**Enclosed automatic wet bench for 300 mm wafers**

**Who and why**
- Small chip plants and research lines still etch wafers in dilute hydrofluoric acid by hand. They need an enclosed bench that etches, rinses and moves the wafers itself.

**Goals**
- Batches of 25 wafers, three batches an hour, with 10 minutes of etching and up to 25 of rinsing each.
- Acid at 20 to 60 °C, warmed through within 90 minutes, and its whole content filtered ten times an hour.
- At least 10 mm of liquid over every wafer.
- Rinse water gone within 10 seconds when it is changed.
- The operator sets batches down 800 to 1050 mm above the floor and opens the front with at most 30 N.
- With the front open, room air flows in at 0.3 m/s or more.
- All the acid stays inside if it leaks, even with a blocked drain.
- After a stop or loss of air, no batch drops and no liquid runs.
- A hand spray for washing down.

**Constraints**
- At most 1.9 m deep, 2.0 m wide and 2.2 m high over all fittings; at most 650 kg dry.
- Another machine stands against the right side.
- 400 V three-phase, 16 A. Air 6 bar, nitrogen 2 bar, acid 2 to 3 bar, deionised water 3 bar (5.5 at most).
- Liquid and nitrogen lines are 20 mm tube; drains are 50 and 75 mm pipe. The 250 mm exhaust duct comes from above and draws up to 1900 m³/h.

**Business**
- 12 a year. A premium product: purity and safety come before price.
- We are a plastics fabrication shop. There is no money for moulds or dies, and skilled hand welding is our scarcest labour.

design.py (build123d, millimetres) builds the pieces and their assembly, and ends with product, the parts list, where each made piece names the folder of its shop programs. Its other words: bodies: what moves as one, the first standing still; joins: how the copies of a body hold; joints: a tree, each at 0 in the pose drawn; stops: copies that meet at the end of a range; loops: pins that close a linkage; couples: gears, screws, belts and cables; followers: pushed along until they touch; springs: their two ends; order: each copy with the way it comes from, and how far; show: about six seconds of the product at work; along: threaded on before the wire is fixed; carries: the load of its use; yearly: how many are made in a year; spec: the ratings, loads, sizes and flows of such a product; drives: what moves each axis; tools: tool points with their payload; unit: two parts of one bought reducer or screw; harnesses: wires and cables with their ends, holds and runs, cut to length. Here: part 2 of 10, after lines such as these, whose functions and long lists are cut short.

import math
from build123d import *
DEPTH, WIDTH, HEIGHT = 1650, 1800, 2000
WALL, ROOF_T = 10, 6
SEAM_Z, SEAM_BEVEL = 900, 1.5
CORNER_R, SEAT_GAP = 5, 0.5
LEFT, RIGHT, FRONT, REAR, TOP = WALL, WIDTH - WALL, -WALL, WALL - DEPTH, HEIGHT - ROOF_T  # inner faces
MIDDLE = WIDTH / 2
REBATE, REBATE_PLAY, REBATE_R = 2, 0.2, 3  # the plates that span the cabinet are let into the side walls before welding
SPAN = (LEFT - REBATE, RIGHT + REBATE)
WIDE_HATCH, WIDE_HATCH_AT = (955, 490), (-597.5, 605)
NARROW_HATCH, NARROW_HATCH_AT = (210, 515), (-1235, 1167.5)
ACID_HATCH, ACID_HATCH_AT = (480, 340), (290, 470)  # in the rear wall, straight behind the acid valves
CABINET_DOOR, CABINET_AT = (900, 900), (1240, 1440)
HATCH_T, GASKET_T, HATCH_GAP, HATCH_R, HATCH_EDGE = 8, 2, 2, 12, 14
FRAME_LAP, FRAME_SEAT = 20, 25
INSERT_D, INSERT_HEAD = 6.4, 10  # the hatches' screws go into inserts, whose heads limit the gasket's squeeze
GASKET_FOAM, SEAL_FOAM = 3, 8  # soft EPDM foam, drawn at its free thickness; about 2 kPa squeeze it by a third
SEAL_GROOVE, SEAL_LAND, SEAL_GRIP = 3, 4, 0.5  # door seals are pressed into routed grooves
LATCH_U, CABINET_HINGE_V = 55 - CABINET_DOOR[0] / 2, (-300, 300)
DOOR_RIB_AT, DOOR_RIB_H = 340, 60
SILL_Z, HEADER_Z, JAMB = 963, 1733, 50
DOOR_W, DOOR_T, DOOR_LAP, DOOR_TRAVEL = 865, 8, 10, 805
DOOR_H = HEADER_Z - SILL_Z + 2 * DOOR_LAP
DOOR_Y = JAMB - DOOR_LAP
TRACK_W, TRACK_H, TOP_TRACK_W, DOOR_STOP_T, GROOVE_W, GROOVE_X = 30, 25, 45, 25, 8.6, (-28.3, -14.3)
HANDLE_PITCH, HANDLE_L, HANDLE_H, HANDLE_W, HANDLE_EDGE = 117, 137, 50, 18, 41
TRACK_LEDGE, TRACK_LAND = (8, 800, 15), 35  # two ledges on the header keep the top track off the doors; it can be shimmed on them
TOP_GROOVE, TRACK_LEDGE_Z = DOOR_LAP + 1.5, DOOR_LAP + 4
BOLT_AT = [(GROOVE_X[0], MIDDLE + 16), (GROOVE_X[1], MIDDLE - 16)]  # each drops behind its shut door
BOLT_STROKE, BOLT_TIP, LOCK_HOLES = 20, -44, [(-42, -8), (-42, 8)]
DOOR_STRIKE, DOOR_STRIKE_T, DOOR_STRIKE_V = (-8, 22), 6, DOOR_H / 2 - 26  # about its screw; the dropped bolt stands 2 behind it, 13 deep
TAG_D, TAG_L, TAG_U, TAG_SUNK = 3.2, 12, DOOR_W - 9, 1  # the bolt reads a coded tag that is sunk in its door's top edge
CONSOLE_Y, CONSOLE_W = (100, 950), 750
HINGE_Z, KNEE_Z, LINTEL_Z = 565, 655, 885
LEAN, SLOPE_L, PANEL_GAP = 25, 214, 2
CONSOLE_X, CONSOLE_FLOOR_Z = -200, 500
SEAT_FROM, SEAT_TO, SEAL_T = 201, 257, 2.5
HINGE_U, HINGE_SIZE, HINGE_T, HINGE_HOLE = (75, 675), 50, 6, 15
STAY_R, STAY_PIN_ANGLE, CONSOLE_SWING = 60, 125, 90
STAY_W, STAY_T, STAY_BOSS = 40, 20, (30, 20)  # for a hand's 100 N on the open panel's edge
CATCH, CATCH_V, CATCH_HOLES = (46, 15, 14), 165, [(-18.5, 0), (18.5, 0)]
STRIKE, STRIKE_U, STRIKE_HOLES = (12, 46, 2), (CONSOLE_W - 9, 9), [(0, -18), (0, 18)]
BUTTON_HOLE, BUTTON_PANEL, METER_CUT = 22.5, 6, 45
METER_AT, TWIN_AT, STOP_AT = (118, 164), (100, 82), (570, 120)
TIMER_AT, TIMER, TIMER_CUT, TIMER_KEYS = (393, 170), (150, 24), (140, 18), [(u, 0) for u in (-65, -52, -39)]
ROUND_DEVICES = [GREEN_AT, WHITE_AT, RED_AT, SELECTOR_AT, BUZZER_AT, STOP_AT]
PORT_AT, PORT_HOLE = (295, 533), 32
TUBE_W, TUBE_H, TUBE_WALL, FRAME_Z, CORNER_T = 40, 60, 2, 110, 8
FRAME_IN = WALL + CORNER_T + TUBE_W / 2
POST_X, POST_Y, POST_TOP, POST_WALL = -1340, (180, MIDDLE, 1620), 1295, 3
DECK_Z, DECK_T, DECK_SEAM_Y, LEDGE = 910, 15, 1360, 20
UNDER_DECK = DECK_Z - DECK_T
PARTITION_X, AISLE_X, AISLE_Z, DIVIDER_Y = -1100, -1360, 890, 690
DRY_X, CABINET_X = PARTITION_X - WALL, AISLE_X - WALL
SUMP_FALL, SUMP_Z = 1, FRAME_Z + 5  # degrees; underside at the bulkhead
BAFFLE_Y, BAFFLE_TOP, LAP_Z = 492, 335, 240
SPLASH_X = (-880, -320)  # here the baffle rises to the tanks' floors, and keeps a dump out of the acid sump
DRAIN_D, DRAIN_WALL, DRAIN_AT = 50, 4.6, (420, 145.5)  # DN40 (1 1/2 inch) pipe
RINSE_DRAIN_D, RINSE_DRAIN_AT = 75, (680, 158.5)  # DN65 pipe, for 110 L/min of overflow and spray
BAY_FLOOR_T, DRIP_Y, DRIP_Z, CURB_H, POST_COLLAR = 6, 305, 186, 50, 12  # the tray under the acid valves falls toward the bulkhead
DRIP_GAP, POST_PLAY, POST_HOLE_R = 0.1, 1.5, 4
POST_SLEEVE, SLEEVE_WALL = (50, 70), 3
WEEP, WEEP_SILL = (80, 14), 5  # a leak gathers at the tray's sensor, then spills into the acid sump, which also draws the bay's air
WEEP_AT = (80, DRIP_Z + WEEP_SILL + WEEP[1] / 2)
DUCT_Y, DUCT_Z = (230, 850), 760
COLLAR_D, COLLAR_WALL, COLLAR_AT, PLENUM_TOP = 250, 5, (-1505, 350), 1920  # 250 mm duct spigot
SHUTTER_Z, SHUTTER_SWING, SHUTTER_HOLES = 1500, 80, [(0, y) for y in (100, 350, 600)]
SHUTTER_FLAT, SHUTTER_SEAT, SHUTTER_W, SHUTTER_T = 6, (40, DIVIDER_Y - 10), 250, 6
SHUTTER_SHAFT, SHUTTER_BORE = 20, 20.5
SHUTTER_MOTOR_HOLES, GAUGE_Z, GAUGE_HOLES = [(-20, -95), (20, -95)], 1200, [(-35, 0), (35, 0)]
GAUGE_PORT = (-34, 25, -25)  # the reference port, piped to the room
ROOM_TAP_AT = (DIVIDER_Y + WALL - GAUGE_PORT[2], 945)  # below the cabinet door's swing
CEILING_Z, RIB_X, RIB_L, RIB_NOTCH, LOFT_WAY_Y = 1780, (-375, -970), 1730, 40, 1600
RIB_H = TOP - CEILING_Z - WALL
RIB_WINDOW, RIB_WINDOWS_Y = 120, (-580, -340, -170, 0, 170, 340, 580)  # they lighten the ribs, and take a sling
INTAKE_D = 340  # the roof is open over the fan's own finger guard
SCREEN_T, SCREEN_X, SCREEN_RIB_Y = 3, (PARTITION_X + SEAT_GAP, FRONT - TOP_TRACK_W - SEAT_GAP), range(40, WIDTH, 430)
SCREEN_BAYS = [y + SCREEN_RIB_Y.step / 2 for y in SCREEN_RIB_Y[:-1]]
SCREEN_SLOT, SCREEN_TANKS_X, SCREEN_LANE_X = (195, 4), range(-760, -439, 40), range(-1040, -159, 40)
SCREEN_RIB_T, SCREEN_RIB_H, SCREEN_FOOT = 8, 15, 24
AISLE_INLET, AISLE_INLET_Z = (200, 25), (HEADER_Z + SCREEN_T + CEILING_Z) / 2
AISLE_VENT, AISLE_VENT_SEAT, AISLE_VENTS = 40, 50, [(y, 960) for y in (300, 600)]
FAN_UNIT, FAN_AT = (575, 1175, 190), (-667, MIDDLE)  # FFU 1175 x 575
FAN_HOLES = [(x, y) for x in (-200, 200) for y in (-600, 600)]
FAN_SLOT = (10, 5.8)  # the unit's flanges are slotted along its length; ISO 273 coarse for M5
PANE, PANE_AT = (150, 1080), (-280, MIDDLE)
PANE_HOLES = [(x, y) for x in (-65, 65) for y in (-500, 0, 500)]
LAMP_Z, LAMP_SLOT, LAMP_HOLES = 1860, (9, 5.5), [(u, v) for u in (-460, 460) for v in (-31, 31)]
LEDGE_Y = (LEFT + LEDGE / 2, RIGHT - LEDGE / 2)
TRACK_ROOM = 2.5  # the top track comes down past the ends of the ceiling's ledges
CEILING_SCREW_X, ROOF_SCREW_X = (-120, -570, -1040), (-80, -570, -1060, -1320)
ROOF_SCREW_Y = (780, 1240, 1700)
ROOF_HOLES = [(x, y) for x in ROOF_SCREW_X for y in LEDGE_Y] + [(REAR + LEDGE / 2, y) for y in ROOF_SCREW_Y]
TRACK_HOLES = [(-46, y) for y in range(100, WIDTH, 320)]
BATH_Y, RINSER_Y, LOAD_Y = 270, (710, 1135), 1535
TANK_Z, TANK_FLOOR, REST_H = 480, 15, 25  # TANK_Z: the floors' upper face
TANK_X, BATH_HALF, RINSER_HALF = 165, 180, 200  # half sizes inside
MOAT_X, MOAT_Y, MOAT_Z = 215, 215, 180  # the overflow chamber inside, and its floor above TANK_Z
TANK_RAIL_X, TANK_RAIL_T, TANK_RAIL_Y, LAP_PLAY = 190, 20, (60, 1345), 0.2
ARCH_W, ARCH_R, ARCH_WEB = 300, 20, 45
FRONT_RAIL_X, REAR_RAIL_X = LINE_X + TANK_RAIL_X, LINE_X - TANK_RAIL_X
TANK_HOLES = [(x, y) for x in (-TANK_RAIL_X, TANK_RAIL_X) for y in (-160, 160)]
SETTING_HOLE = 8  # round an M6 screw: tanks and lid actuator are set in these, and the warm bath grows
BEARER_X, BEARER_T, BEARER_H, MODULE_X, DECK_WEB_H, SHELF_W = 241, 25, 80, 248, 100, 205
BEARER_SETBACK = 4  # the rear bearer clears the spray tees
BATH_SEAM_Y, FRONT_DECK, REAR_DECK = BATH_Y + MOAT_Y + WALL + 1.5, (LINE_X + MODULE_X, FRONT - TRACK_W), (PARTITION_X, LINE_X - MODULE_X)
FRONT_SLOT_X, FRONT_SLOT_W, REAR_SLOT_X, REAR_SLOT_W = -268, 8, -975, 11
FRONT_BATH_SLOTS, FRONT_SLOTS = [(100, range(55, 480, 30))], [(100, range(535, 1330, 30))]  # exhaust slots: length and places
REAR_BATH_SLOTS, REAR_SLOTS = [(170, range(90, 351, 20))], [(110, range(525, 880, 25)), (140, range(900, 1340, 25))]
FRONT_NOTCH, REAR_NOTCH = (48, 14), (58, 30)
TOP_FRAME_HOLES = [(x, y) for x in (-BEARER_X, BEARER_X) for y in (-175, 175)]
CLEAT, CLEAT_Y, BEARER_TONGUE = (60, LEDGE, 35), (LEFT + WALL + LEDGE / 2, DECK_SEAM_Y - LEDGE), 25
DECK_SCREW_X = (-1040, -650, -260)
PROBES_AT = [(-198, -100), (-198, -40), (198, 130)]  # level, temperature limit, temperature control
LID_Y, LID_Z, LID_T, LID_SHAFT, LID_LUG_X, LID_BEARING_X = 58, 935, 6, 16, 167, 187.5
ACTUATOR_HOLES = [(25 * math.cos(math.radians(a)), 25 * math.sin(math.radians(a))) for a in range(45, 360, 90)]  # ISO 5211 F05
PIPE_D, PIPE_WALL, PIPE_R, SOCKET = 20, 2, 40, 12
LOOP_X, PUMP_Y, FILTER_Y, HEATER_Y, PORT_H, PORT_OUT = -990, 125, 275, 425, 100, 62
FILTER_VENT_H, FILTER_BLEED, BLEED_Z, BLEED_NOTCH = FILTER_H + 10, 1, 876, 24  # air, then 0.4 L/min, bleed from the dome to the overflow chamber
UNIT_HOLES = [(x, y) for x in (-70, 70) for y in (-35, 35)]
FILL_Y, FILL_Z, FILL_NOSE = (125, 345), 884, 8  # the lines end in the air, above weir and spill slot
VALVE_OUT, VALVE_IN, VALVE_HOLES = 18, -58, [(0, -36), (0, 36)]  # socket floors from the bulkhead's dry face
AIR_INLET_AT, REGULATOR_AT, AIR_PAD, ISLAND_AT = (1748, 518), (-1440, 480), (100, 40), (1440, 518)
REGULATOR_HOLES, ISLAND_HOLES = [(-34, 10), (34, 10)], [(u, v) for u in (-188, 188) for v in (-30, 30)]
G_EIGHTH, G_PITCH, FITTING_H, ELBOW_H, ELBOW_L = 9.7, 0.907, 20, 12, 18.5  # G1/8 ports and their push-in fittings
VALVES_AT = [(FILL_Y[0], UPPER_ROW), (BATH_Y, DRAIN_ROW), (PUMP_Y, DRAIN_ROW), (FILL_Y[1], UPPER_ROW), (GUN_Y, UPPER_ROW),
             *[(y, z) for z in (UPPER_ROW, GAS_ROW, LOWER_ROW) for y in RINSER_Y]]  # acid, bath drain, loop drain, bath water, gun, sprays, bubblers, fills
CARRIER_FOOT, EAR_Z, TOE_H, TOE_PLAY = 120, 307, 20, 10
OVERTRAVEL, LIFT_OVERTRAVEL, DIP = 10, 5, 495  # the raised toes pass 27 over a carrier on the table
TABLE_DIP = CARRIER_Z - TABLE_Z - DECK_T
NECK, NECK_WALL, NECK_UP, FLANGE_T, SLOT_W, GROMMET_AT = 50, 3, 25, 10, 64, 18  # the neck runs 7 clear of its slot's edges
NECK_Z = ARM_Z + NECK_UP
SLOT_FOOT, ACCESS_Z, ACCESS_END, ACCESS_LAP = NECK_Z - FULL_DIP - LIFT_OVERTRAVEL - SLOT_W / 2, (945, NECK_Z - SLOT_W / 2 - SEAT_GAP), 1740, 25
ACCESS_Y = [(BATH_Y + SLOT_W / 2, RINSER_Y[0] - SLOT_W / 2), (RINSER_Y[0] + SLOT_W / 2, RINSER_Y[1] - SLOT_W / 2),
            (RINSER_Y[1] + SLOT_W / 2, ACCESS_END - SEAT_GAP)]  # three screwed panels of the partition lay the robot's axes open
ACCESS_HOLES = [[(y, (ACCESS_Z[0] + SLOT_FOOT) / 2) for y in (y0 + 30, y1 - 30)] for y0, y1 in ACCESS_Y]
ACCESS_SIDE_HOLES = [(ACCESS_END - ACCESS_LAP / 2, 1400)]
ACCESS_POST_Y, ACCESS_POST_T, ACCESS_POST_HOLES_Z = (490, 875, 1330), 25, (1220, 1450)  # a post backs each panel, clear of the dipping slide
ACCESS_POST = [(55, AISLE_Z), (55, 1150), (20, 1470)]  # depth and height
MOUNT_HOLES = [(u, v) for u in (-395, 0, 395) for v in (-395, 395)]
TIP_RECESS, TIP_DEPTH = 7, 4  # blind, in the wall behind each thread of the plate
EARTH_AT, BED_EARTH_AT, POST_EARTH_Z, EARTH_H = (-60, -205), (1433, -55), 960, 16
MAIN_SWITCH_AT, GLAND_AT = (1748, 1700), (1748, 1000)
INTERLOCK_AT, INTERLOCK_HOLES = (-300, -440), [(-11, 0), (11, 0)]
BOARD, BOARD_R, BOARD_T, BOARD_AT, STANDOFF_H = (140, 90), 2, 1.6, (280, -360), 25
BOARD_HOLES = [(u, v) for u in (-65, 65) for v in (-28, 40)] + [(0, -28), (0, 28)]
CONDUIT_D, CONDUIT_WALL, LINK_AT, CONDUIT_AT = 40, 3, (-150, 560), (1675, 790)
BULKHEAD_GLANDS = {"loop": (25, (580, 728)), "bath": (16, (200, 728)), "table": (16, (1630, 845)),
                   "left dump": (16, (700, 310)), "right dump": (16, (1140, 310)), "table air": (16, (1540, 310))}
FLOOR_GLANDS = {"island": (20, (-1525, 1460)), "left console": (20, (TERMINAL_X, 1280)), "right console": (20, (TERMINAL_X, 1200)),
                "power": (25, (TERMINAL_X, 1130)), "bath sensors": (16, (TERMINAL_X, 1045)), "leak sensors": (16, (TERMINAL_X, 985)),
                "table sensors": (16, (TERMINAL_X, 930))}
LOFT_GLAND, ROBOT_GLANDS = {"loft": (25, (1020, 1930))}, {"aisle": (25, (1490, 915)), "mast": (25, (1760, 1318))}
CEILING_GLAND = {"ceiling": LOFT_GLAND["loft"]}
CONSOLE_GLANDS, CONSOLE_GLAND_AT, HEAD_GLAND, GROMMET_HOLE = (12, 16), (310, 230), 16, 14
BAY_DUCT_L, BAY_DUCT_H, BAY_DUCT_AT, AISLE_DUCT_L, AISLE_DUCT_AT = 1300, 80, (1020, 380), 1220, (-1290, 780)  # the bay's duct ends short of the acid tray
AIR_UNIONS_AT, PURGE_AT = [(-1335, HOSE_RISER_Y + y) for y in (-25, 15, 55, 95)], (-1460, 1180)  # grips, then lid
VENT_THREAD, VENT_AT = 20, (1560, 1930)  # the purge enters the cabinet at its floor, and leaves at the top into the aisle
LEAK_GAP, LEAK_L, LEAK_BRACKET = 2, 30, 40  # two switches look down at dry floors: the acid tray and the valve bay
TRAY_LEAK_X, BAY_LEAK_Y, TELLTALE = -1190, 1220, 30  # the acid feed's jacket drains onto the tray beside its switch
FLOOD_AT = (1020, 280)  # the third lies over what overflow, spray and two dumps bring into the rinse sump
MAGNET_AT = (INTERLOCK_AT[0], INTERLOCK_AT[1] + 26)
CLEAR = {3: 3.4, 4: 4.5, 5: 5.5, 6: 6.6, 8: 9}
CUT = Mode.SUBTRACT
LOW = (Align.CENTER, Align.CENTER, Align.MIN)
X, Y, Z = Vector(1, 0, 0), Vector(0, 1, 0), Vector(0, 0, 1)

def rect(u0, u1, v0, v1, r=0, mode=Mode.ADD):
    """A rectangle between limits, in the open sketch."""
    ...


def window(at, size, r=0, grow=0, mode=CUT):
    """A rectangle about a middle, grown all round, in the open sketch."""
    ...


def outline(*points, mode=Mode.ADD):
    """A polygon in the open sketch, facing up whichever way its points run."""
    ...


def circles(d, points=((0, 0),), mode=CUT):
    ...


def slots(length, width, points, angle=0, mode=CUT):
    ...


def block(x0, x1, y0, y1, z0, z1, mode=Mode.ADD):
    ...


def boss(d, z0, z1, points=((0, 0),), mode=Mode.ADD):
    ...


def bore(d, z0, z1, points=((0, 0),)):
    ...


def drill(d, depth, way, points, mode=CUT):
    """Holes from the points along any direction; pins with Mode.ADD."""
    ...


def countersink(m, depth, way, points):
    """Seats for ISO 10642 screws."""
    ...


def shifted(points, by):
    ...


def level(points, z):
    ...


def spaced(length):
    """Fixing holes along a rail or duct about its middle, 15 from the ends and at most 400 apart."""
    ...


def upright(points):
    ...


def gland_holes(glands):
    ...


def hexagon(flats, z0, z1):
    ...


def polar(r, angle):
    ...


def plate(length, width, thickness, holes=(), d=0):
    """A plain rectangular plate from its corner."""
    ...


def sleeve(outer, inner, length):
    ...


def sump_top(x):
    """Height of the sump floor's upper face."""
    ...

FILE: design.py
def make_rear_upper_wall():
    hinge_y = CABINET_AT[0] - CABINET_DOOR[0] / 2 + HATCH_GAP / 2
    with BuildPart() as p:
        with BuildSketch():
            rect(*SPAN, SEAM_Z, HEIGHT)
            window(CABINET_AT, CABINET_DOOR, HATCH_R)
            circles(5, [(hinge_y - HINGE_HOLE, CABINET_AT[1] + v + s * HINGE_HOLE) for v in CABINET_HINGE_V for s in (-1, 1)])
            circles(BUTTON_HOLE, [MAIN_SWITCH_AT])
            circles(25, [GLAND_AT])
            circles(12, [ROOM_TAP_AT])
        extrude(amount=WALL)
    return p.part


def make_roof():
    with BuildPart() as p:
        with BuildSketch():
            rect(REAR + SEAT_GAP, FRONT - SEAT_GAP, LEFT + SEAT_GAP, RIGHT - SEAT_GAP)
            rect(REAR, CABINET_X, LEFT, DIVIDER_Y, mode=CUT)  # well of the exhaust collar
            circles(INTAKE_D, [FAN_AT])
        extrude(amount=ROOF_T)
        countersink(5, ROOF_T, -Z, level(ROOF_HOLES, ROOF_T))
    return p.part


def ledge(x0, x1, holes=()):
    with BuildPart() as p:
        block(x0, x1, -LEDGE / 2, LEDGE / 2, -LEDGE, 0)
        if holes:
            bore(5, -LEDGE, 0, [(x, 0) for x in holes])
    return p.part


def make_roof_ledge():
    return ledge(AISLE_X, FRONT - LEDGE, ROOF_SCREW_X)


def make_rear_roof_ledge():  # with the short one, it closes the roof's joint over the switchgear
    return ledge(DIVIDER_Y + WALL, RIGHT, ROOF_SCREW_Y)


def make_short_roof_ledge():
    return ledge(REAR + LEDGE, CABINET_X)


def make_ceiling_ledge():  # it also closes the end of the room over the air screen
    with BuildPart() as p:
        block(PARTITION_X, FRONT - TOP_TRACK_W - TRACK_ROOM, -LEDGE / 2, LEDGE / 2, HEADER_Z - CEILING_Z, 0)
        bore(5, -LEDGE, 0, [(x, 0) for x in CEILING_SCREW_X])
    return p.part


def make_side_deck_ledge():
    return ledge(PARTITION_X + LEDGE, CONSOLE_X - WALL, DECK_SCREW_X)


def make_rear_deck_ledge():
    return ledge(LEFT, RIGHT)


def make_sump_wedge():
    run = FRONT - PARTITION_X - WALL
    with BuildPart() as p:
        with BuildSketch():
            outline((0, 0), (run, 0), (run, SUMP_Z - FRAME_Z + run * math.tan(math.radians(SUMP_FALL))), (0, SUMP_Z - FRAME_Z))
        extrude(amount=LEDGE)
    return p.part


def sump_bearer(x):
    """Bevelled to the sump's fall, it passes the weight of the full tanks from the floor to a cross tube."""
    rear, front = (SUMP_Z - FRAME_Z + (x + s * LEDGE / 2 - PARTITION_X) * math.tan(math.radians(SUMP_FALL)) for s in (-1, 1))
    with BuildPart() as p:
        with BuildSketch():
            outline((-LEDGE / 2, 0), (LEDGE / 2, 0), (LEDGE / 2, front), (-LEDGE / 2, rear))
        extrude(amount=MIDDLE - FRAME_IN - TUBE_W)
    return p.part


def make_front_sump_bearer():
    return sump_bearer(FRONT_RAIL_X)


def make_rear_sump_bearer():
    return sump_bearer(REAR_RAIL_X)


def make_sump_floor():
    return plate(FRONT - PARTITION_X, RIGHT - LEFT, WALL)


def post_holes():
    for y in POST_Y:
        window((POST_X, y), (TUBE_W, TUBE_H), 3, 0.5)


def make_bay_floor():
    with BuildPart() as p:
        with BuildSketch():
            rect(REAR, DRY_X, LEFT, RIGHT)
            post_holes()
        extrude(amount=BAY_FLOOR_T)
    return p.part


def make_drip_tray():  # from its upper edge at the bulkhead
    with BuildPart() as p:
        with BuildSketch():
            rect(REAR - DRY_X + DRIP_GAP, 0, LEFT, DRIP_Y + WALL)
            window((POST_X - DRY_X, POST_Y[0]), POST_SLEEVE, 2 * SLEEVE_WALL, LAP_PLAY)
        extrude(amount=-BAY_FLOOR_T)
    return p.part


def make_drip_curb():  # with the drain blocked, sump and tray hold 110% of the acid
    run = DRY_X - REAR
    with BuildPart() as p:
        with BuildSketch():
            outline((0, 0), (0, CURB_H + WALL), (-run, CURB_H + WALL), (-run, run * math.tan(math.radians(SUMP_FALL))))
        extrude(amount=WALL)
    return p.part


def make_post_sleeve():  # clads the post beside the acid valves; seal-welded to both floors and the tray
    with BuildPart() as p:
        with BuildSketch():
            RectangleRounded(*POST_SLEEVE, 2 * SLEEVE_WALL)
            window((0, 0), POST_SLEEVE, SLEEVE_WALL, -SLEEVE_WALL)
        extrude(amount=AISLE_Z - WALL - FRAME_Z - BAY_FLOOR_T)
    return p.part


def make_post_collar():  # keeps spilt water from the steel
    with BuildPart() as p:
        with BuildSketch():
            window((0, 0), (TUBE_W, TUBE_H), POST_COLLAR, POST_COLLAR, Mode.ADD)
            window((0, 0), (TUBE_W, TUBE_H), POST_HOLE_R, POST_PLAY)
        extrude(amount=CURB_H / 2)
    return p.part


def make_bulkhead():
    with BuildPart() as p:
        with BuildSketch():
            rect(*SPAN, FRAME_Z, SEAM_Z)
            rect(*DUCT_Y, DUCT_Z, UNDER_DECK - LEDGE - 5, 10, CUT)
            circles(DRAIN_D, [DRAIN_AT])
            circles(RINSE_DRAIN_D, [RINSE_DRAIN_AT])
            window(WEEP_AT, WEEP, 5)
            gland_holes(BULKHEAD_GLANDS)
            circles(4, shifted(spaced(BAY_DUCT_L), BAY_DUCT_AT))
            circles(CONDUIT_D, [CONDUIT_AT])
            circles(16, [FLOOD_AT])
            circles(30.5, VALVES_AT)
            circles(5, [hole for at in VALVES_AT for hole in shifted(VALVE_HOLES, at)])
            circles(5, shifted(ISLAND_HOLES, ISLAND_AT))
        extrude(amount=WALL)
    return p.part


def make_partition():
    half = SLOT_W / 2
    with BuildPart() as p:
        with BuildSketch():
            rect(*SPAN, SEAM_Z, TOP - LEDGE)
            rect(LEFT + LEDGE, RIGHT - LEDGE, SEAM_Z, TOP)  # between the roof's ledges
            rect(BATH_Y - OVERTRAVEL - half, LOAD_Y + OVERTRAVEL + half, NECK_Z - half, NECK_Z + LIFT_OVERTRAVEL + half, 10, CUT)  # the neck's way
            rect(BATH_Y - half, ACCESS_END, ACCESS_Z[0], NECK_Z - half, mode=CUT)
            for y in SCREEN_BAYS:
                window((y, AISLE_INLET_Z), AISLE_INLET, 5)
            gland_holes(CEILING_GLAND)
            circles(LID_SHAFT + 3, [(LID_Y, LID_Z)])
            circles(SETTING_HOLE, shifted(ACTUATOR_HOLES, (LID_Y, LID_Z)))
        extrude(amount=WALL)
    return p.part


def access_panel(k):  # the neck dips between the panels
    with BuildPart() as p:
        with BuildSketch():
            rect(*ACCESS_Y[k], *ACCESS_Z)
            circles(CLEAR[6], ACCESS_HOLES[k] + [(ACCESS_POST_Y[k], z) for z in ACCESS_POST_HOLES_Z])
            if ACCESS_Y[k][1] > LOAD_Y:
                window((LOAD_Y, NECK_Z - SLOT_W / 2), (SLOT_W, 2 * (TABLE_DIP + TOE_PLAY)), 10)
                circles(CLEAR[6], ACCESS_SIDE_HOLES)
        extrude(amount=WALL)
    return p.part


def make_left_access_panel():
    return access_panel(0)


def make_middle_access_panel():
    return access_panel(1)


def make_right_access_panel():
    return access_panel(2)


def make_access_frame():  # sill and jamb behind the panels
    y0, y1, z0 = BATH_Y - SLOT_W / 2 - ACCESS_LAP, ACCESS_END + ACCESS_LAP, ACCESS_Z[0] - LEDGE
    with BuildPart() as p:
        with BuildSketch():
            rect(y0, y1, z0, NECK_Z - SLOT_W / 2)
            rect(0, ACCESS_END - ACCESS_LAP, SLOT_FOOT, NECK_Z, 10, CUT)
            circles(6, sum(ACCESS_HOLES, ACCESS_SIDE_HOLES))
        extrude(amount=-WALL)
    return p.part


def make_access_post():  # welded to the sill and the aisle's floor
    with BuildPart() as p:
        with BuildSketch():
            outline((0, AISLE_Z), *[(-depth, z) for depth, z in ACCESS_POST], (0, ACCESS_POST[-1][1]))
            rect(-WALL, 0, ACCESS_Z[0] - LEDGE - SEAT_GAP, SLOT_FOOT + SEAT_GAP, mode=CUT)
        extrude(amount=ACCESS_POST_T / 2, both=True)
        drill(6, 15, -X, [(0, z, 0) for z in ACCESS_POST_HOLES_Z])
    return p.part


def make_aisle_floor():
    with BuildPart() as p:
        with BuildSketch():
            rect(REAR, DRY_X, *SPAN)
            post_holes()
            rect(REAR + 15, CABINET_X - 15, DUCT_Y[0], DIVIDER_Y - 10, 10, CUT)  # from the duct up into the plenum
            gland_holes(FLOOR_GLANDS)
            circles(12, [*AIR_UNIONS_AT, PURGE_AT])
            circles(4, shifted(upright(spaced(AISLE_DUCT_L)), AISLE_DUCT_AT))
        extrude(amount=WALL)
    return p.part


def make_aisle_wall():
    def from_plate(points):
        return [(CABINET_AT[0] - u, CABINET_AT[1] + v) for u, v in points]

    with BuildPart() as p:
        with BuildSketch():
            rect(*SPAN, AISLE_Z, TOP)
            circles(5, from_plate(MOUNT_HOLES))
            gland_holes(LOFT_GLAND | ROBOT_GLANDS)
            circles(VENT_THREAD, [VENT_AT])
            circles(AISLE_VENT_SEAT, AISLE_VENTS)
        extrude(amount=WALL)
        bore(TIP_RECESS, 0, TIP_DEPTH, from_plate([*RAIL_SCREWS, *GEAR_SCREWS, *shifted(BOARD_HOLES, BOARD_AT), EARTH_AT]))
    return p.part


def make_aisle_vent():  # the draught holds its flap ajar; without it the flap falls shut
    r, seat = AISLE_VENT_SEAT / 2, -2 * WALL
    with BuildPart() as p:
        boss(AISLE_VENT_SEAT + 10, -WALL - 3, -WALL)
        boss(AISLE_VENT_SEAT, seat, 0)
        bore(AISLE_VENT, seat, 0)
        with Locations(Pos(0, r - 2, seat) * Rot(15, 0, 0)):
            boss(2 * (r - 2), -1, 0.5, [(0, 2 - r)])
    return p.part


def make_duct_side():
    return plate(DRY_X - REAR, AISLE_Z - WALL - DUCT_Z, WALL)


def make_duct_floor():
    return plate(DRY_X - REAR, DUCT_Y[1] - DUCT_Y[0] + 2 * WALL, WALL)


def make_plenum_divider():
    with BuildPart() as p:
        with BuildSketch():
            rect(REAR, CABINET_X, AISLE_Z, TOP)
            circles(SHUTTER_BORE, [(COLLAR_AT[0], SHUTTER_Z)])
            circles(6, [(COLLAR_AT[0], GAUGE_Z)])
            circles(5, shifted(SHUTTER_MOTOR_HOLES, (COLLAR_AT[0], SHUTTER_Z)) + shifted(GAUGE_HOLES, (COLLAR_AT[0], GAUGE_Z)))
        extrude(amount=WALL)
    return p.part


def make_plenum_cap():
    return plate(CABINET_X - REAR, DIVIDER_Y - LEFT, WALL, [(COLLAR_AT[0] - REAR, COLLAR_AT[1] - LEFT)], COLLAR_D - 2 * COLLAR_WALL)


def make_exhaust_collar():
    return sleeve(COLLAR_D, COLLAR_D - 2 * COLLAR_WALL, HEIGHT - PLENUM_TOP)


def make_shutter_boss():
    return sleeve(2 * SHUTTER_SHAFT, SHUTTER_BORE, SHUTTER_SHAFT)


def make_shutter_shaft():
    r = SHUTTER_SHAFT / 2
    with BuildPart() as p:
        drill(SHUTTER_SHAFT, DIVIDER_Y + 60, Y, [(0, LEFT + 1, 0)], Mode.ADD)
        block(-r, r, *SHUTTER_SEAT, SHUTTER_FLAT, r, CUT)
        bore(5, -r, r, SHUTTER_HOLES)
    return p.part


def make_shutter_blade():
    with BuildPart() as p:
        with BuildSketch():
            rect(-SHUTTER_W / 2, SHUTTER_W / 2, SHUTTER_SEAT[0] + 1, SHUTTER_SEAT[1] - 1, 10)
            circles(CLEAR[5], SHUTTER_HOLES)
        extrude(amount=SHUTTER_T)
    return p.part


def make_shutter_actuator():
    with BuildPart() as p:
        block(-33, 33, -85, 30, 0, -55)
        block(-33, 33, -103, -85, 0, -3)
        bore(32.2, 0, -55)
        bore(CLEAR[5], 0, -3, SHUTTER_MOTOR_HOLES)
    return p.part


def make_shutter_actuator_hub():
    return sleeve(32, 20, 58)


def make_exhaust_sensor():
    with BuildPart() as p:
        block(-26, 26, -40, 40, 0, -38)
        block(-43, 43, -10, 10, 0, -3)
        drill(8, 8, X, [GAUGE_PORT], Mode.ADD)
        bore(CLEAR[5], 0, -3, GAUGE_HOLES)
        bore(4, 0, -10)
    return p.part


def make_sump_baffle():
    with BuildPart() as p:
        with BuildSketch():
            outline((PARTITION_X, sump_top(PARTITION_X)), (FRONT, sump_top(FRONT)), (FRONT, BAFFLE_TOP), (PARTITION_X, BAFFLE_TOP))
            rect(*SPLASH_X, LAP_Z, TANK_Z - TANK_FLOOR - SEAT_GAP)
            for x in (REAR_RAIL_X, FRONT_RAIL_X):
                rect(x - TANK_RAIL_T / 2 - LAP_PLAY, x + TANK_RAIL_T / 2 + LAP_PLAY, LAP_Z, TANK_Z, mode=CUT)
        extrude(amount=WALL)
    return p.part


def tank_rail(x):
    foot, top = sump_top(x + TANK_RAIL_T / 2), TANK_Z - TANK_FLOOR
    with BuildPart() as p:
        with BuildSketch():
            rect(*TANK_RAIL_Y, foot, top)
            rect(BAFFLE_Y - LAP_PLAY, BAFFLE_Y + WALL + LAP_PLAY, foot, LAP_Z, mode=CUT)
            for y in (BATH_Y, *RINSER_Y):
                rect(y - ARCH_W / 2, y + ARCH_W / 2, foot - 2 * ARCH_R, top - ARCH_WEB, ARCH_R, CUT)  # arches let the sump drain and the pipes pass
        extrude(amount=TANK_RAIL_T)
        drill(6, 20, -Y, [(y + v, top, TANK_RAIL_T / 2) for y in (BATH_Y, *RINSER_Y) for _, v in TANK_HOLES[:2]])
    return p.part


def make_front_tank_rail():
    return tank_rail(FRONT_RAIL_X)


def make_rear_tank_rail():
    return tank_rail(REAR_RAIL_X)


def make_pump_shelf():
    holes = [hole for y in (PUMP_Y, FILTER_Y, HEATER_Y) for hole in shifted(UNIT_HOLES, (LOOP_X - PARTITION_X, y - LEFT))]
    return plate(SHELF_W, BAFFLE_Y - LEFT, DECK_T, holes, 6)


def drain_pipe(d):
    return sleeve(d, d - 2 * DRAIN_WALL, PARTITION_X + DEPTH + 30)


def make_sump_drain():
    return drain_pipe(DRAIN_D)


def make_rinse_drain():
    return drain_pipe(RINSE_DRAIN_D)


def make_leak_bracket():
    half = LEAK_BRACKET / 2
    with BuildPart() as p:
        block(-TELLTALE - WALL, half, -half, half, 0, DECK_T)
        bore(16, 0, DECK_T)
        bore(G_EIGHTH, 0, DECK_T, [(-TELLTALE, 0)])
    return p.part


def make_deck_web():
    with BuildPart() as p:
        with BuildSketch():
            rect(PARTITION_X, CONSOLE_X - WALL, UNDER_DECK - DECK_WEB_H, UNDER_DECK)
            rect(PARTITION_X, PARTITION_X + LEDGE, UNDER_DECK - LEDGE, UNDER_DECK, mode=CUT)
        extrude(amount=LEDGE)
    return p.part


def make_deck_bearer():
    with BuildPart() as p:
        with BuildSketch():
            rect(LEFT, DECK_SEAM_Y - LEDGE / 2, -BEARER_H, 0)
            rect(LEFT, LEFT + WALL, -BEARER_H, WIDE_HATCH_AT[1] + WIDE_HATCH[1] / 2 + FRAME_LAP - UNDER_DECK, mode=CUT)  # sits on the hatch frame
        extrude(amount=BEARER_T)
        drill(5, 16, -Y, [(BATH_Y + y, 0, BEARER_T / 2) for _, y in TOP_FRAME_HOLES[:2]])
    return p.part


def fill_notches(y0, z0):
    """Open seats for the fill lines, in a sketch whose origin lies at y0, z0."""
    slots(2 * (PIPE_D + SEAT_GAP), PIPE_D + SEAT_GAP, [(y - y0, FILL_Z + PIPE_D / 2 + SEAT_GAP - z0) for y in FILL_Y], 90)


def make_rear_bearer():  # unscrewed, it lets a rinser lift out with its lines and dump valve
    with BuildPart() as p:
        with BuildSketch():
            rect(LEFT + SEAT_GAP, DECK_SEAM_Y - LEDGE / 2 - SEAT_GAP, -BEARER_TONGUE, 0)
            rect(CLEAT_Y[0] + LEDGE / 2 + SEAT_GAP, CLEAT_Y[1] - LEDGE / 2 - SEAT_GAP, -BEARER_H, 0)
            fill_notches(0, UNDER_DECK)
            slots(2 * (UNDER_DECK - BLEED_Z) + BLEED_NOTCH, BLEED_NOTCH, [(FILTER_Y, 0)], 90)
        extrude(amount=BEARER_T)
        drill(5, 16, -Y, [(BATH_Y + y, 0, BEARER_T / 2 + BEARER_SETBACK) for _, y in TOP_FRAME_HOLES[:2]])
        countersink(6, BEARER_TONGUE, -Y, [(y, 0, BEARER_T / 2) for y in CLEAT_Y])
    return p.part


def make_bearer_cleat():
    with BuildPart() as p:
        Box(*CLEAT, align=LOW)
        bore(6, 0, CLEAT[2])
    return p.part


def slotted_deck(x0, x1, y0, y1, middle, width, rows, notch=None):
    with BuildPart() as p:
        with BuildSketch():
            rect(x0 + 2 * SEAT_GAP, x1 - 2 * SEAT_GAP, y0 + SEAT_GAP, y1 - SEAT_GAP)
            for length, places in rows:
                slots(length, width, [(middle, y) for y in places])
            if notch:  # for the probes' cables
                window(*notch, 4)
        extrude(amount=DECK_T)
    return p.part


def make_front_bath_deck():
    return slotted_deck(*FRONT_DECK, LEFT, BATH_SEAM_Y, FRONT_SLOT_X, FRONT_SLOT_W, FRONT_BATH_SLOTS, ((FRONT_DECK[0], BATH_Y + PROBES_AT[2][1]), FRONT_NOTCH))

def make_front_deck():
    return slotted_deck(*FRONT_DECK, BATH_SEAM_Y, DECK_SEAM_Y, FRONT_SLOT_X, FRONT_SLOT_W, FRONT_SLOTS)


def make_rear_bath_deck():  # the slots are graded: most draw at the acid, and far from the duct; none lies over the heater
    return slotted_deck(*REAR_DECK, LEFT, BATH_SEAM_Y, REAR_SLOT_X, REAR_SLOT_W, REAR_BATH_SLOTS, ((REAR_DECK[1], BULKHEAD_GLANDS["bath"][1][0]), REAR_NOTCH))


def make_rear_deck():
    return slotted_deck(*REAR_DECK, BATH_SEAM_Y, DECK_SEAM_Y, REAR_SLOT_X, REAR_SLOT_W, REAR_SLOTS)


def make_rinser_deck():
    with BuildPart() as p:
        with BuildSketch():
            rect(-MODULE_X, MODULE_X, BATH_Y + MOAT_Y + WALL + 2, DECK_SEAM_Y - SEAT_GAP)
            for y in RINSER_Y:
                window((0, y), (2 * TANK_X, 2 * BATH_HALF + 4), 10)
        extrude(amount=DECK_T)
    return p.part


# ---- Ceiling, lamp and fan filter unit

def make_ceiling():
    with BuildPart() as p:
        with BuildSketch():
            rect(PARTITION_X + SEAT_GAP, FRONT - SEAT_GAP, LEFT + SEAT_GAP, RIGHT - SEAT_GAP)
            window(FAN_AT, FAN_UNIT, 10, -20)
            window(PANE_AT, PANE, 10, -20)
            circles(5, shifted(FAN_HOLES, FAN_AT) + shifted(PANE_HOLES, PANE_AT) + [h for at in BOLT_AT for h in shifted(LOCK_HOLES, at)])
            circles(CLEAR[5], TRACK_HOLES + [(x, y) for x in CEILING_SCREW_X for y in LEDGE_Y])
            circles(10, BOLT_AT)
        extrude(amount=WALL)
    return p.part


def make_ceiling_rib():
    with BuildPart() as p:
        with BuildSketch():
            rect(0, RIB_L, 0, RIB_H)
            circles(5, shifted(LAMP_HOLES, (RIB_L / 2, LAMP_Z - CEILING_Z - WALL)))
            circles(RIB_WINDOW, [(RIB_L / 2 + y, RIB_H / 2) for y in RIB_WINDOWS_Y])
            window((RIB_L / 2 + LOFT_WAY_Y - MIDDLE, 0), (RIB_NOTCH, 2 * RIB_NOTCH), 10)  # the cables pass under it
        extrude(amount=WALL)
    return p.part


def make_air_screen():  # unpigmented PP is translucent, and spreads the lamp's light as well
    rows = [SCREEN_TANKS_X] * (len(SCREEN_BAYS) - 1) + [SCREEN_LANE_X]
    with BuildPart() as p:
        with BuildSketch():
            rect(*SCREEN_X, LEFT + LEDGE + SEAT_GAP, RIGHT - LEDGE - SEAT_GAP)
            slots(*SCREEN_SLOT, [(x, y + s * (SCREEN_SLOT[0] + WALL) / 2) for y, row in zip(SCREEN_BAYS, rows) for x in row for s in (-1, 1)], 90)
        extrude(amount=SCREEN_T)
    return p.part


def make_screen_rib():  # hangs from the ceiling by four feet, and the air passes between them
    low, (rear, front) = HEADER_Z + SCREEN_T - CEILING_Z, SCREEN_X
    with BuildPart() as p:
        with BuildSketch():
            rect(rear, front, low, 0)
            feet = [rear, *sorted(x + (WALL - SCREEN_FOOT) / 2 for x in RIB_X), front - SCREEN_FOOT]
            for x0, x1 in zip(feet, feet[1:]):
                rect(x0 + SCREEN_FOOT, x1, low + SCREEN_RIB_H, LEDGE, 10, CUT)
        extrude(amount=SCREEN_RIB_T / 2, both=True)
    return p.part


def make_lamp_pane():
    with BuildPart() as p:
        with BuildSketch():
            RectangleRounded(*PANE, 5)
            circles(CLEAR[5], PANE_HOLES)
        extrude(amount=3)
    return p.part


def make_lamp():
    with BuildPart() as p:
        drill(40, 1040, X, [(-520, 0, 32)], Mode.ADD)
        for u, _ in LAMP_HOLES[::2]:
            block(u - 10, u + 10, -38, 38, 0, 3)
            block(u - 10, u + 10, -12, 12, 0, 20)
        with BuildSketch():
            slots(*LAMP_SLOT, LAMP_HOLES, mode=Mode.ADD)
        extrude(amount=3, mode=CUT)
    return p.part


def make_fan_filter_unit():
    length, width, high = FAN_UNIT
    with BuildPart() as p:
        Box(length, width, high, align=LOW)
        block(-230, 230, -width / 2 - 25, width / 2 + 25, 0, 3)
        block(2 - length / 2, length / 2 - 2, 2 - width / 2, width / 2 - 2, 70, high - 2, CUT)  # pressure room over the filter
        block(20 - length / 2, length / 2 - 20, 20 - width / 2, width / 2 - 20, 0, 4, CUT)
        with BuildSketch(Plane.XY.offset(high)):  # intake with its finger guard
            Circle(133)
            with GridLocations(10, 1, 26, 1):
                Rectangle(2, 280, mode=CUT)
        extrude(amount=-2, mode=CUT)
        boss(90, 70, 130)
        with BuildSketch():
            slots(*FAN_SLOT, FAN_HOLES, 90, Mode.ADD)
        extrude(amount=3, mode=CUT)
    return p.part


def make_fan_wheel():
    with BuildPart() as p:
        boss(355, 100, 103)
        boss(104, 100, 136)
        with BuildSketch(Plane.XY.offset(103)):
            with PolarLocations(132, 7):
                Rectangle(90, 3, rotation=50)
        extrude(amount=75)
        bore(90.2, 100, 130)
    return p.part


# ---- Hatches and cabinet door. The origin is the opening's middle on the wall's outer face.

def hatch_holes(size):
    u, v = size[0] / 2 - HATCH_EDGE, size[1] / 2 - HATCH_EDGE
    return [(a, b) for a in ((-u, 0, u) if size == WIDE_HATCH else (-u, u)) for b in (-v, v)]


def hatch(size):
    with BuildPart() as p:
        with BuildSketch():
            window((0, 0), size, HATCH_R - HATCH_GAP, -HATCH_GAP, Mode.ADD)
        extrude(amount=-HATCH_T)
        countersink(5, HATCH_T, -Z, level(hatch_holes(size), 0))
    return p.part


def gasket(size):
    with BuildPart() as p:
        with BuildSketch(Plane.XY.offset(-WALL)):
            window((0, 0), size, HATCH_R, -0.3, Mode.ADD)
            window((0, 0), size, 5, -FRAME_SEAT)
            circles(INSERT_HEAD, hatch_holes(size))
        extrude(amount=GASKET_FOAM)
    return p.part


def backing_frame(size, holes, d=INSERT_D):
    with BuildPart() as p:
        with BuildSketch(Plane.XY.offset(-WALL)):
            window((0, 0), size, 0, FRAME_LAP, Mode.ADD)
            window((0, 0), size, 5, -FRAME_SEAT)
            circles(d, holes)
        extrude(amount=-WALL)
    return p.part


def make_hatch_insert():
    with BuildPart() as p:
        boss(INSERT_D, 0, WALL)
        boss(INSERT_HEAD, WALL, WALL + GASKET_T)
        bore(5, 0, WALL + GASKET_T)
        with Locations((0, 0, 3), (0, 0, 7)):  # the melt flows into these grooves
            Torus(INSERT_D / 2 + 0.5, 0.8, mode=CUT)
    return p.part


def make_wide_hatch():
    return hatch(WIDE_HATCH)


def make_wide_gasket():
    return gasket(WIDE_HATCH)


def make_wide_hatch_frame():
    return backing_frame(WIDE_HATCH, hatch_holes(WIDE_HATCH))


def make_narrow_hatch():
    return hatch(NARROW_HATCH)


def make_narrow_gasket():
    return gasket(NARROW_HATCH)


def make_narrow_hatch_frame():
    return backing_frame(NARROW_HATCH, hatch_holes(NARROW_HATCH))


def make_acid_hatch():
    return hatch(ACID_HATCH)


def make_acid_gasket():
    return gasket(ACID_HATCH)


def make_acid_hatch_frame():
    return backing_frame(ACID_HATCH, hatch_holes(ACID_HATCH))


def cabinet_seal_ring(grip):
    window((0, 0), CABINET_DOOR, HATCH_R - HATCH_GAP + grip, grip - HATCH_GAP, Mode.ADD)
    window((0, 0), CABINET_DOOR, 5 - grip, SEAL_LAND - FRAME_SEAT - grip)


def make_cabinet_gasket():
    with BuildPart() as p:
        with BuildSketch(Plane.XY.offset((GASKET_T - SEAL_GROOVE) / 2 - WALL)):
            cabinet_seal_ring(SEAL_GRIP)
        extrude(amount=SEAL_FOAM / 2, both=True)
    return p.part


def make_cabinet_frame():
    with BuildPart() as p:
        add(backing_frame(CABINET_DOOR, shifted(INTERLOCK_HOLES, INTERLOCK_AT), 4))
        with BuildSketch(Plane.XY.offset(-WALL)):
            cabinet_seal_ring(0)
        extrude(amount=-SEAL_GROOVE, mode=CUT)
    return p.part


def make_cabinet_door():
    hinge_u = CABINET_DOOR[0] / 2 - HATCH_GAP / 2
    with BuildPart() as p:
        with BuildSketch():
            window((0, 0), CABINET_DOOR, HATCH_R - HATCH_GAP, -HATCH_GAP, Mode.ADD)
            circles(5, [(hinge_u - HINGE_HOLE, v + s * HINGE_HOLE) for v in CABINET_HINGE_V for s in (-1, 1)])
            circles(22, [(LATCH_U, 0)])
            circles(4, shifted(INTERLOCK_HOLES, MAGNET_AT))
        extrude(amount=-HATCH_T)
    return p.part


def make_door_rib():  # a square of four lets the one latch press the whole gasket
    return plate(2 * DOOR_RIB_AT - WALL, DOOR_RIB_H, WALL)


def make_latch_housing():
    with BuildPart() as p:
        boss(28, 0, 4)
        boss(22, 0, -19)
        bore(12.2, 4, -19)
    return p.part


def make_latch_spindle():
    with BuildPart() as p:
        boss(12, 3, -2 * WALL)
        block(-4, 4, -1, 1, 0, 3, CUT)
        bore(5, -2 * WALL, -8)
    return p.part


def make_latch_tongue():
    with BuildPart() as p:
        with BuildSketch():
            rect(-45, 10, -9, 9, 4)
            circles(CLEAR[5])
        extrude(amount=-3)
        with BuildSketch(Plane.YZ.offset(-20)):  # ramps draw the door onto its gasket
            for s in (-1, 1):
                outline((4 * s, 0), (9 * s, 0), (9 * s, -1.8))
        extrude(amount=-25, mode=CUT)
        with BuildSketch(Plane.XZ):
            outline((-40, 0), (-45, 0), (-45, -1.8))
        extrude(amount=9, both=True, mode=CUT)
    return p.part


# ---- Sliding doors

def door_grooves(z0, z1):
    for x in GROOVE_X:
        block(x - GROOVE_W / 2, x + GROOVE_W / 2, LEFT, RIGHT, z0, z1, CUT)


def make_sill_track():
    with BuildPart() as p:
        block(FRONT - TRACK_W, FRONT, LEFT, RIGHT, -TRACK_H, 0)
        door_grooves(-DOOR_LAP, 0)
    return p.part


def track_rebates():
    """Seats of the ledges, between limits in x and y. The land between them guides the bolt."""
    out = 2 * REBATE_R
    return [(FRONT - GROOVE_W, FRONT + out, *ends) for ends in ((LEFT - out, MIDDLE - TRACK_LAND), (MIDDLE + TRACK_LAND, RIGHT + out))]


def make_top_track():  # lifts off the doors with the ceiling
    high = CEILING_Z - HEADER_Z
    with BuildPart() as p:
        block(FRONT - TOP_TRACK_W, FRONT, LEFT + SEAT_GAP, RIGHT - SEAT_GAP, 0, high)
        door_grooves(0, TOP_GROOVE)
        with BuildSketch():
            for limits in track_rebates():
                rect(*limits, REBATE_R)
        extrude(amount=TRACK_LEDGE_Z + TRACK_LEDGE[2], mode=CUT)
        bore(5, high, high - 16, TRACK_HOLES)
        bore(6.5, 0, high, BOLT_AT)
    return p.part


def make_track_ledge():
    with BuildPart() as p:
        Box(*TRACK_LEDGE, align=LOW)
    return p.part


def make_door_stop():
    return plate(DOOR_Y - LEFT, HEADER_Z - SILL_Z, DOOR_STOP_T)


def make_sliding_door():
    with BuildPart() as p:
        with BuildSketch():
            rect(0, DOOR_W, -DOOR_H / 2, DOOR_H / 2, 4)
        extrude(amount=DOOR_T / 2, both=True)
        countersink(6, DOOR_T, Z, [(HANDLE_EDGE, s * HANDLE_PITCH / 2, -DOOR_T / 2) for s in (-1, 1)])
        for s in (-1, 1):  # tag and strike take the upper seats
            drill(TAG_D, TAG_L + 2 * TAG_SUNK, -Y * s, [(TAG_U, s * DOOR_H / 2, 0)])
            drill(4, 18, -X, [(DOOR_W, s * DOOR_STRIKE_V, 0)])
    return p.part


def make_door_tag():
    return sleeve(TAG_D - 0.1, 0, TAG_L)


def make_door_strike():  # its top runs in the track's groove
    with BuildPart() as p:
        block(*DOOR_STRIKE, -DOOR_T / 2, DOOR_T / 2, 0, DOOR_STRIKE_T)
        bore(CLEAR[4], 0, DOOR_STRIKE_T)
    return p.part


def make_bow_handle():
    with BuildPart() as p:
        with BuildSketch(Plane.YZ):
            RectangleRounded(HANDLE_L, 2 * HANDLE_H, 20)
            RectangleRounded(HANDLE_L - 34, 2 * (HANDLE_H - 10), 9, mode=CUT)
        extrude(amount=HANDLE_W / 2, both=True)
        fillet([edge for side in p.faces().filter_by(Axis.X) for edge in side.edges()], 4)
        split(bisect_by=Plane.XY)
        block(-6, 6, -HANDLE_PITCH / 2, HANDLE_PITCH / 2, 0, 2)  # web between the feet
        bore(6, 0, 12, [(0, s * HANDLE_PITCH / 2) for s in (-1, 1)])
    return p.part


def make_door_lock():
    with BuildPart() as p:
        block(-34, 4, -15, 15, 0, 70)
        block(-50, -34, -15, 15, 0, 3)
        bore(6.2, 0, 55)
        bore(CLEAR[5], 0, 3, LOCK_HOLES)
    return p.part


def make_door_lock_bolt():
    with BuildPart() as p:
        boss(6, BOLT_TIP, 55)
    return p.part


# ---- Consoles. A panel's origin is its knee, at the recess's left edge.

SLOPE = Plane(origin=(0, 0, 0), x_dir=Y, z_dir=X.rotate(Axis.Y, -LEAN))
STAY_PIN = shifted([polar(STAY_R, STAY_PIN_ANGLE)], (HINGE_T, HINGE_Z))
CATCH_BACK = -WALL - STRIKE[2] - CATCH[1] / 2


def console_panel(devices, strike_u):
    foot = HINGE_Z + PANEL_GAP / 2 - KNEE_Z
    top, top_back = SLOPE.from_local_coords((0, SLOPE_L, 0)), SLOPE.from_local_coords((0, SLOPE_L, -WALL))
    knee_back = (-WALL, -WALL * math.tan(math.radians(LEAN / 2)))
    with BuildPart() as p:
        with BuildSketch(Plane.XZ.offset(-PANEL_GAP)) as section:
            outline((0, foot), (0, 0), (top.X, top.Z), (top_back.X, top_back.Z), knee_back, (-WALL, foot))
            fillet(section.vertices().sort_by_distance((0, 0))[0], 2 * WALL)
            fillet(section.vertices().sort_by_distance(knee_back)[0], WALL)
        extrude(amount=2 * PANEL_GAP - CONSOLE_W)
        drill(5, WALL, -X, [(0, u + s * HINGE_HOLE, HINGE_Z + HINGE_HOLE - KNEE_Z) for u in HINGE_U for s in (-1, 1)])
        with BuildSketch(SLOPE):
            circles(BUTTON_HOLE, devices, Mode.ADD)  # IEC 60947-5-1 size D22
            window(METER_AT, (METER_CUT, METER_CUT), mode=Mode.ADD)  # IEC 61554, 48 x 48
            window(TIMER_AT, TIMER_CUT, grow=0.2, mode=Mode.ADD)
        extrude(amount=-WALL, mode=CUT)
        with BuildSketch(SLOPE.offset(-BUTTON_PANEL)):
            circles(32, devices, Mode.ADD)
        extrude(amount=-WALL, mode=CUT)
        drill(3, 8, SLOPE.z_dir, [SLOPE.from_local_coords(hole) for hole in level(shifted(STRIKE_HOLES, (strike_u, CATCH_V)), -WALL)])  # blind
    return p.part


def make_left_console_panel():
    return console_panel([*ROUND_DEVICES, TWIN_AT], STRIKE_U[0])


def make_right_console_panel():
    return console_panel(ROUND_DEVICES, STRIKE_U[1])


def make_console_stay():  # about the hinge's axis
    with BuildPart() as p:
        with BuildSketch():
            Circle(STAY_R + STAY_W / 2)
            circles(2 * STAY_R - STAY_W)
            back = -HINGE_T - WALL
            outline((back, 100), (-120, 100), polar(170, STAY_PIN_ANGLE + CONSOLE_SWING + 12), (back, back), mode=Mode.INTERSECT)
            with BuildLine(mode=Mode.PRIVATE):
                way = CenterArc((0, 0), STAY_R, STAY_PIN_ANGLE - 2, CONSOLE_SWING + 1.5)
            SlotArc(way, CLEAR[8], mode=CUT)
        extrude(amount=STAY_T)
    return p.part


def make_stay_boss():  # welded to the cheek, and tapped with it
    return sleeve(STAY_BOSS[0], 8, STAY_BOSS[1])


def make_stay_screw():  # ISO 4017, threaded to the head
    with BuildPart() as p:
        add(hexagon(13, 0, 5.3))
        boss(8, 0, -50)
    return p.part


def make_console_catch():
    with BuildPart() as p:
        Box(*CATCH[:2], 3, align=LOW)
        Box(28, *CATCH[1:], align=LOW)
        bore(CLEAR[4], 0, 3, CATCH_HOLES)
    return p.part


def make_catch_strike():
    with BuildPart() as p:
        Box(*STRIKE, align=LOW)
        countersink(3, STRIKE[2], -Z, level(STRIKE_HOLES, STRIKE[2]))
    return p.part


def console_cheek(d, holes):
    with BuildPart() as p:
        with BuildSketch():
            rect(CONSOLE_X, FRONT, CONSOLE_FLOOR_Z, LINTEL_Z)
            circles(d, holes)
        extrude(amount=WALL)
    return p.part


def make_outer_cheek():
    return console_cheek(8, STAY_PIN)


def make_inner_cheek():
    holes = [SLOPE.from_local_coords((0, CATCH_V + v, CATCH_BACK)) for v, _ in CATCH_HOLES]
    with BuildPart() as p:
        add(console_cheek(CONDUIT_D, [LINK_AT]))
        bore(4, 0, WALL, [(hole.X, KNEE_Z + hole.Z) for hole in holes])
    return p.part


def make_link_conduit():
    return sleeve(CONDUIT_D, CONDUIT_D - 2 * CONDUIT_WALL, CONSOLE_Y[1] - CONSOLE_Y[0] - CONSOLE_W)


def make_console_conduit():
    return sleeve(CONDUIT_D, CONDUIT_D - 2 * CONDUIT_WALL, CONSOLE_X - DRY_X)


def make_console_floor():
    return plate(FRONT - CONSOLE_X, CONSOLE_W + 2 * WALL, WALL)


def console_back(gland, conduit=None):
    with BuildPart() as p:
        with BuildSketch():
            rect(0, CONSOLE_W + 2 * WALL, 0, LINTEL_Z - CONSOLE_FLOOR_Z + WALL)
            circles(gland, [CONSOLE_GLAND_AT])
            if conduit:
                circles(CONDUIT_D, conduit)
        extrude(amount=WALL)
    return p.part


def make_left_console_back():
    return console_back(CONSOLE_GLANDS[0])


def make_right_console_back():
    return console_back(CONSOLE_GLANDS[1], shifted([CONDUIT_AT], (WALL - CONSOLE_Y[1], WALL - CONSOLE_FLOOR_Z)))


def make_console_roof():
    return plate(FRONT - CONSOLE_X + WALL, SPAN[1] - SPAN[0], WALL)


def console_seal_strip(grip):
    edge = SEAL_LAND - grip
    rect(edge, CONSOLE_W - edge, edge, SEAT_TO - SEAT_FROM - edge, 5 + grip)


def make_console_seat():
    with BuildPart() as p:
        block(0, CONSOLE_W, 0, SEAT_TO - SEAT_FROM, 0, -WALL)
        with BuildSketch():
            console_seal_strip(0)
        extrude(amount=-SEAL_GROOVE, mode=CUT)
    return p.part


def make_console_seal():
    with BuildPart() as p:
        with BuildSketch(Plane.XY.offset(-SEAL_GROOVE)):
            console_seal_strip(SEAL_GRIP)
        extrude(amount=SEAL_FOAM)
    return p.part


def hinge_leaf(side):
    """The pin lies along x, HINGE_T above the seat. The fixed leaf (side -1) has the outer knuckles and the pin."""
    half = HINGE_SIZE / 2
    with BuildPart() as p:
        with BuildSketch():
            RectangleRounded(HINGE_SIZE, HINGE_SIZE, 5)
            rect(-half, half, 0, side * half, mode=Mode.INTERSECT)
        extrude(amount=HINGE_T)
        drill(2 * HINGE_T - 0.2, HINGE_SIZE, X, [(-half, 0, HINGE_T)], Mode.ADD)
        for x0, x1 in ([(-10.1, 10.1)] if side < 0 else [(-half, -10), (10, half)]):
            block(x0, x1, -HINGE_T - 2.6, HINGE_T + 2.6, 0, 2 * HINGE_T, CUT)
        drill(4 if side < 0 else 4.1, HINGE_SIZE, X, [(-half, 0, HINGE_T)], Mode.ADD if side < 0 else CUT)
        countersink(5, HINGE_T, -Z, [(s * HINGE_HOLE, side * HINGE_HOLE, HINGE_T) for s in (-1, 1)])
    return p.part


def make_hinge_fixed_leaf():
    return hinge_leaf(-1)


def make_hinge_moving_leaf():
    return hinge_leaf(1)


def make_service_port_cap():
    with BuildPart() as p:
        boss(42, 0, 3)
        fillet(p.edges().sort_by(Axis.Z)[-1], 2)
        boss(PORT_HOLE, 0, -WALL)
        with Locations((0, 0, -12)):  # barb
            Cone(PORT_HOLE / 2 - 0.5, PORT_HOLE / 2 + 0.7, 2, align=LOW)
        bore(26, -1, -12)
    return p.part


def make_button_bezel():
    with BuildPart() as p:
        boss(29.5, 0, 10)
        chamfer(p.edges().sort_by(Axis.Z)[-1], 1.5)
        boss(22, 0, -16)
        bore(22.5, 3, 10)
    return p.part


def button_lens():
    with BuildPart() as p:
        boss(22.3, 3, 10.5)
        fillet(p.edges().sort_by(Axis.Z)[-1], 1)
    return p.part


def make_contact_block():
    with BuildPart() as p:
        boss(29, -BUTTON_PANEL, -17)
        block(-15, 15, -20, 20, -17, -52)
        bore(22, -BUTTON_PANEL, -17)
    return p.part


def make_buzzer():
    with BuildPart() as p:
        boss(29.5, 0, 10)
        fillet(p.edges().sort_by(Axis.Z)[-1], 3)
        boss(22, 0, -16)
        bore(2, 7, 10, [(0, 0), *[polar(6, a) for a in range(0, 360, 60)]])
    return p.part
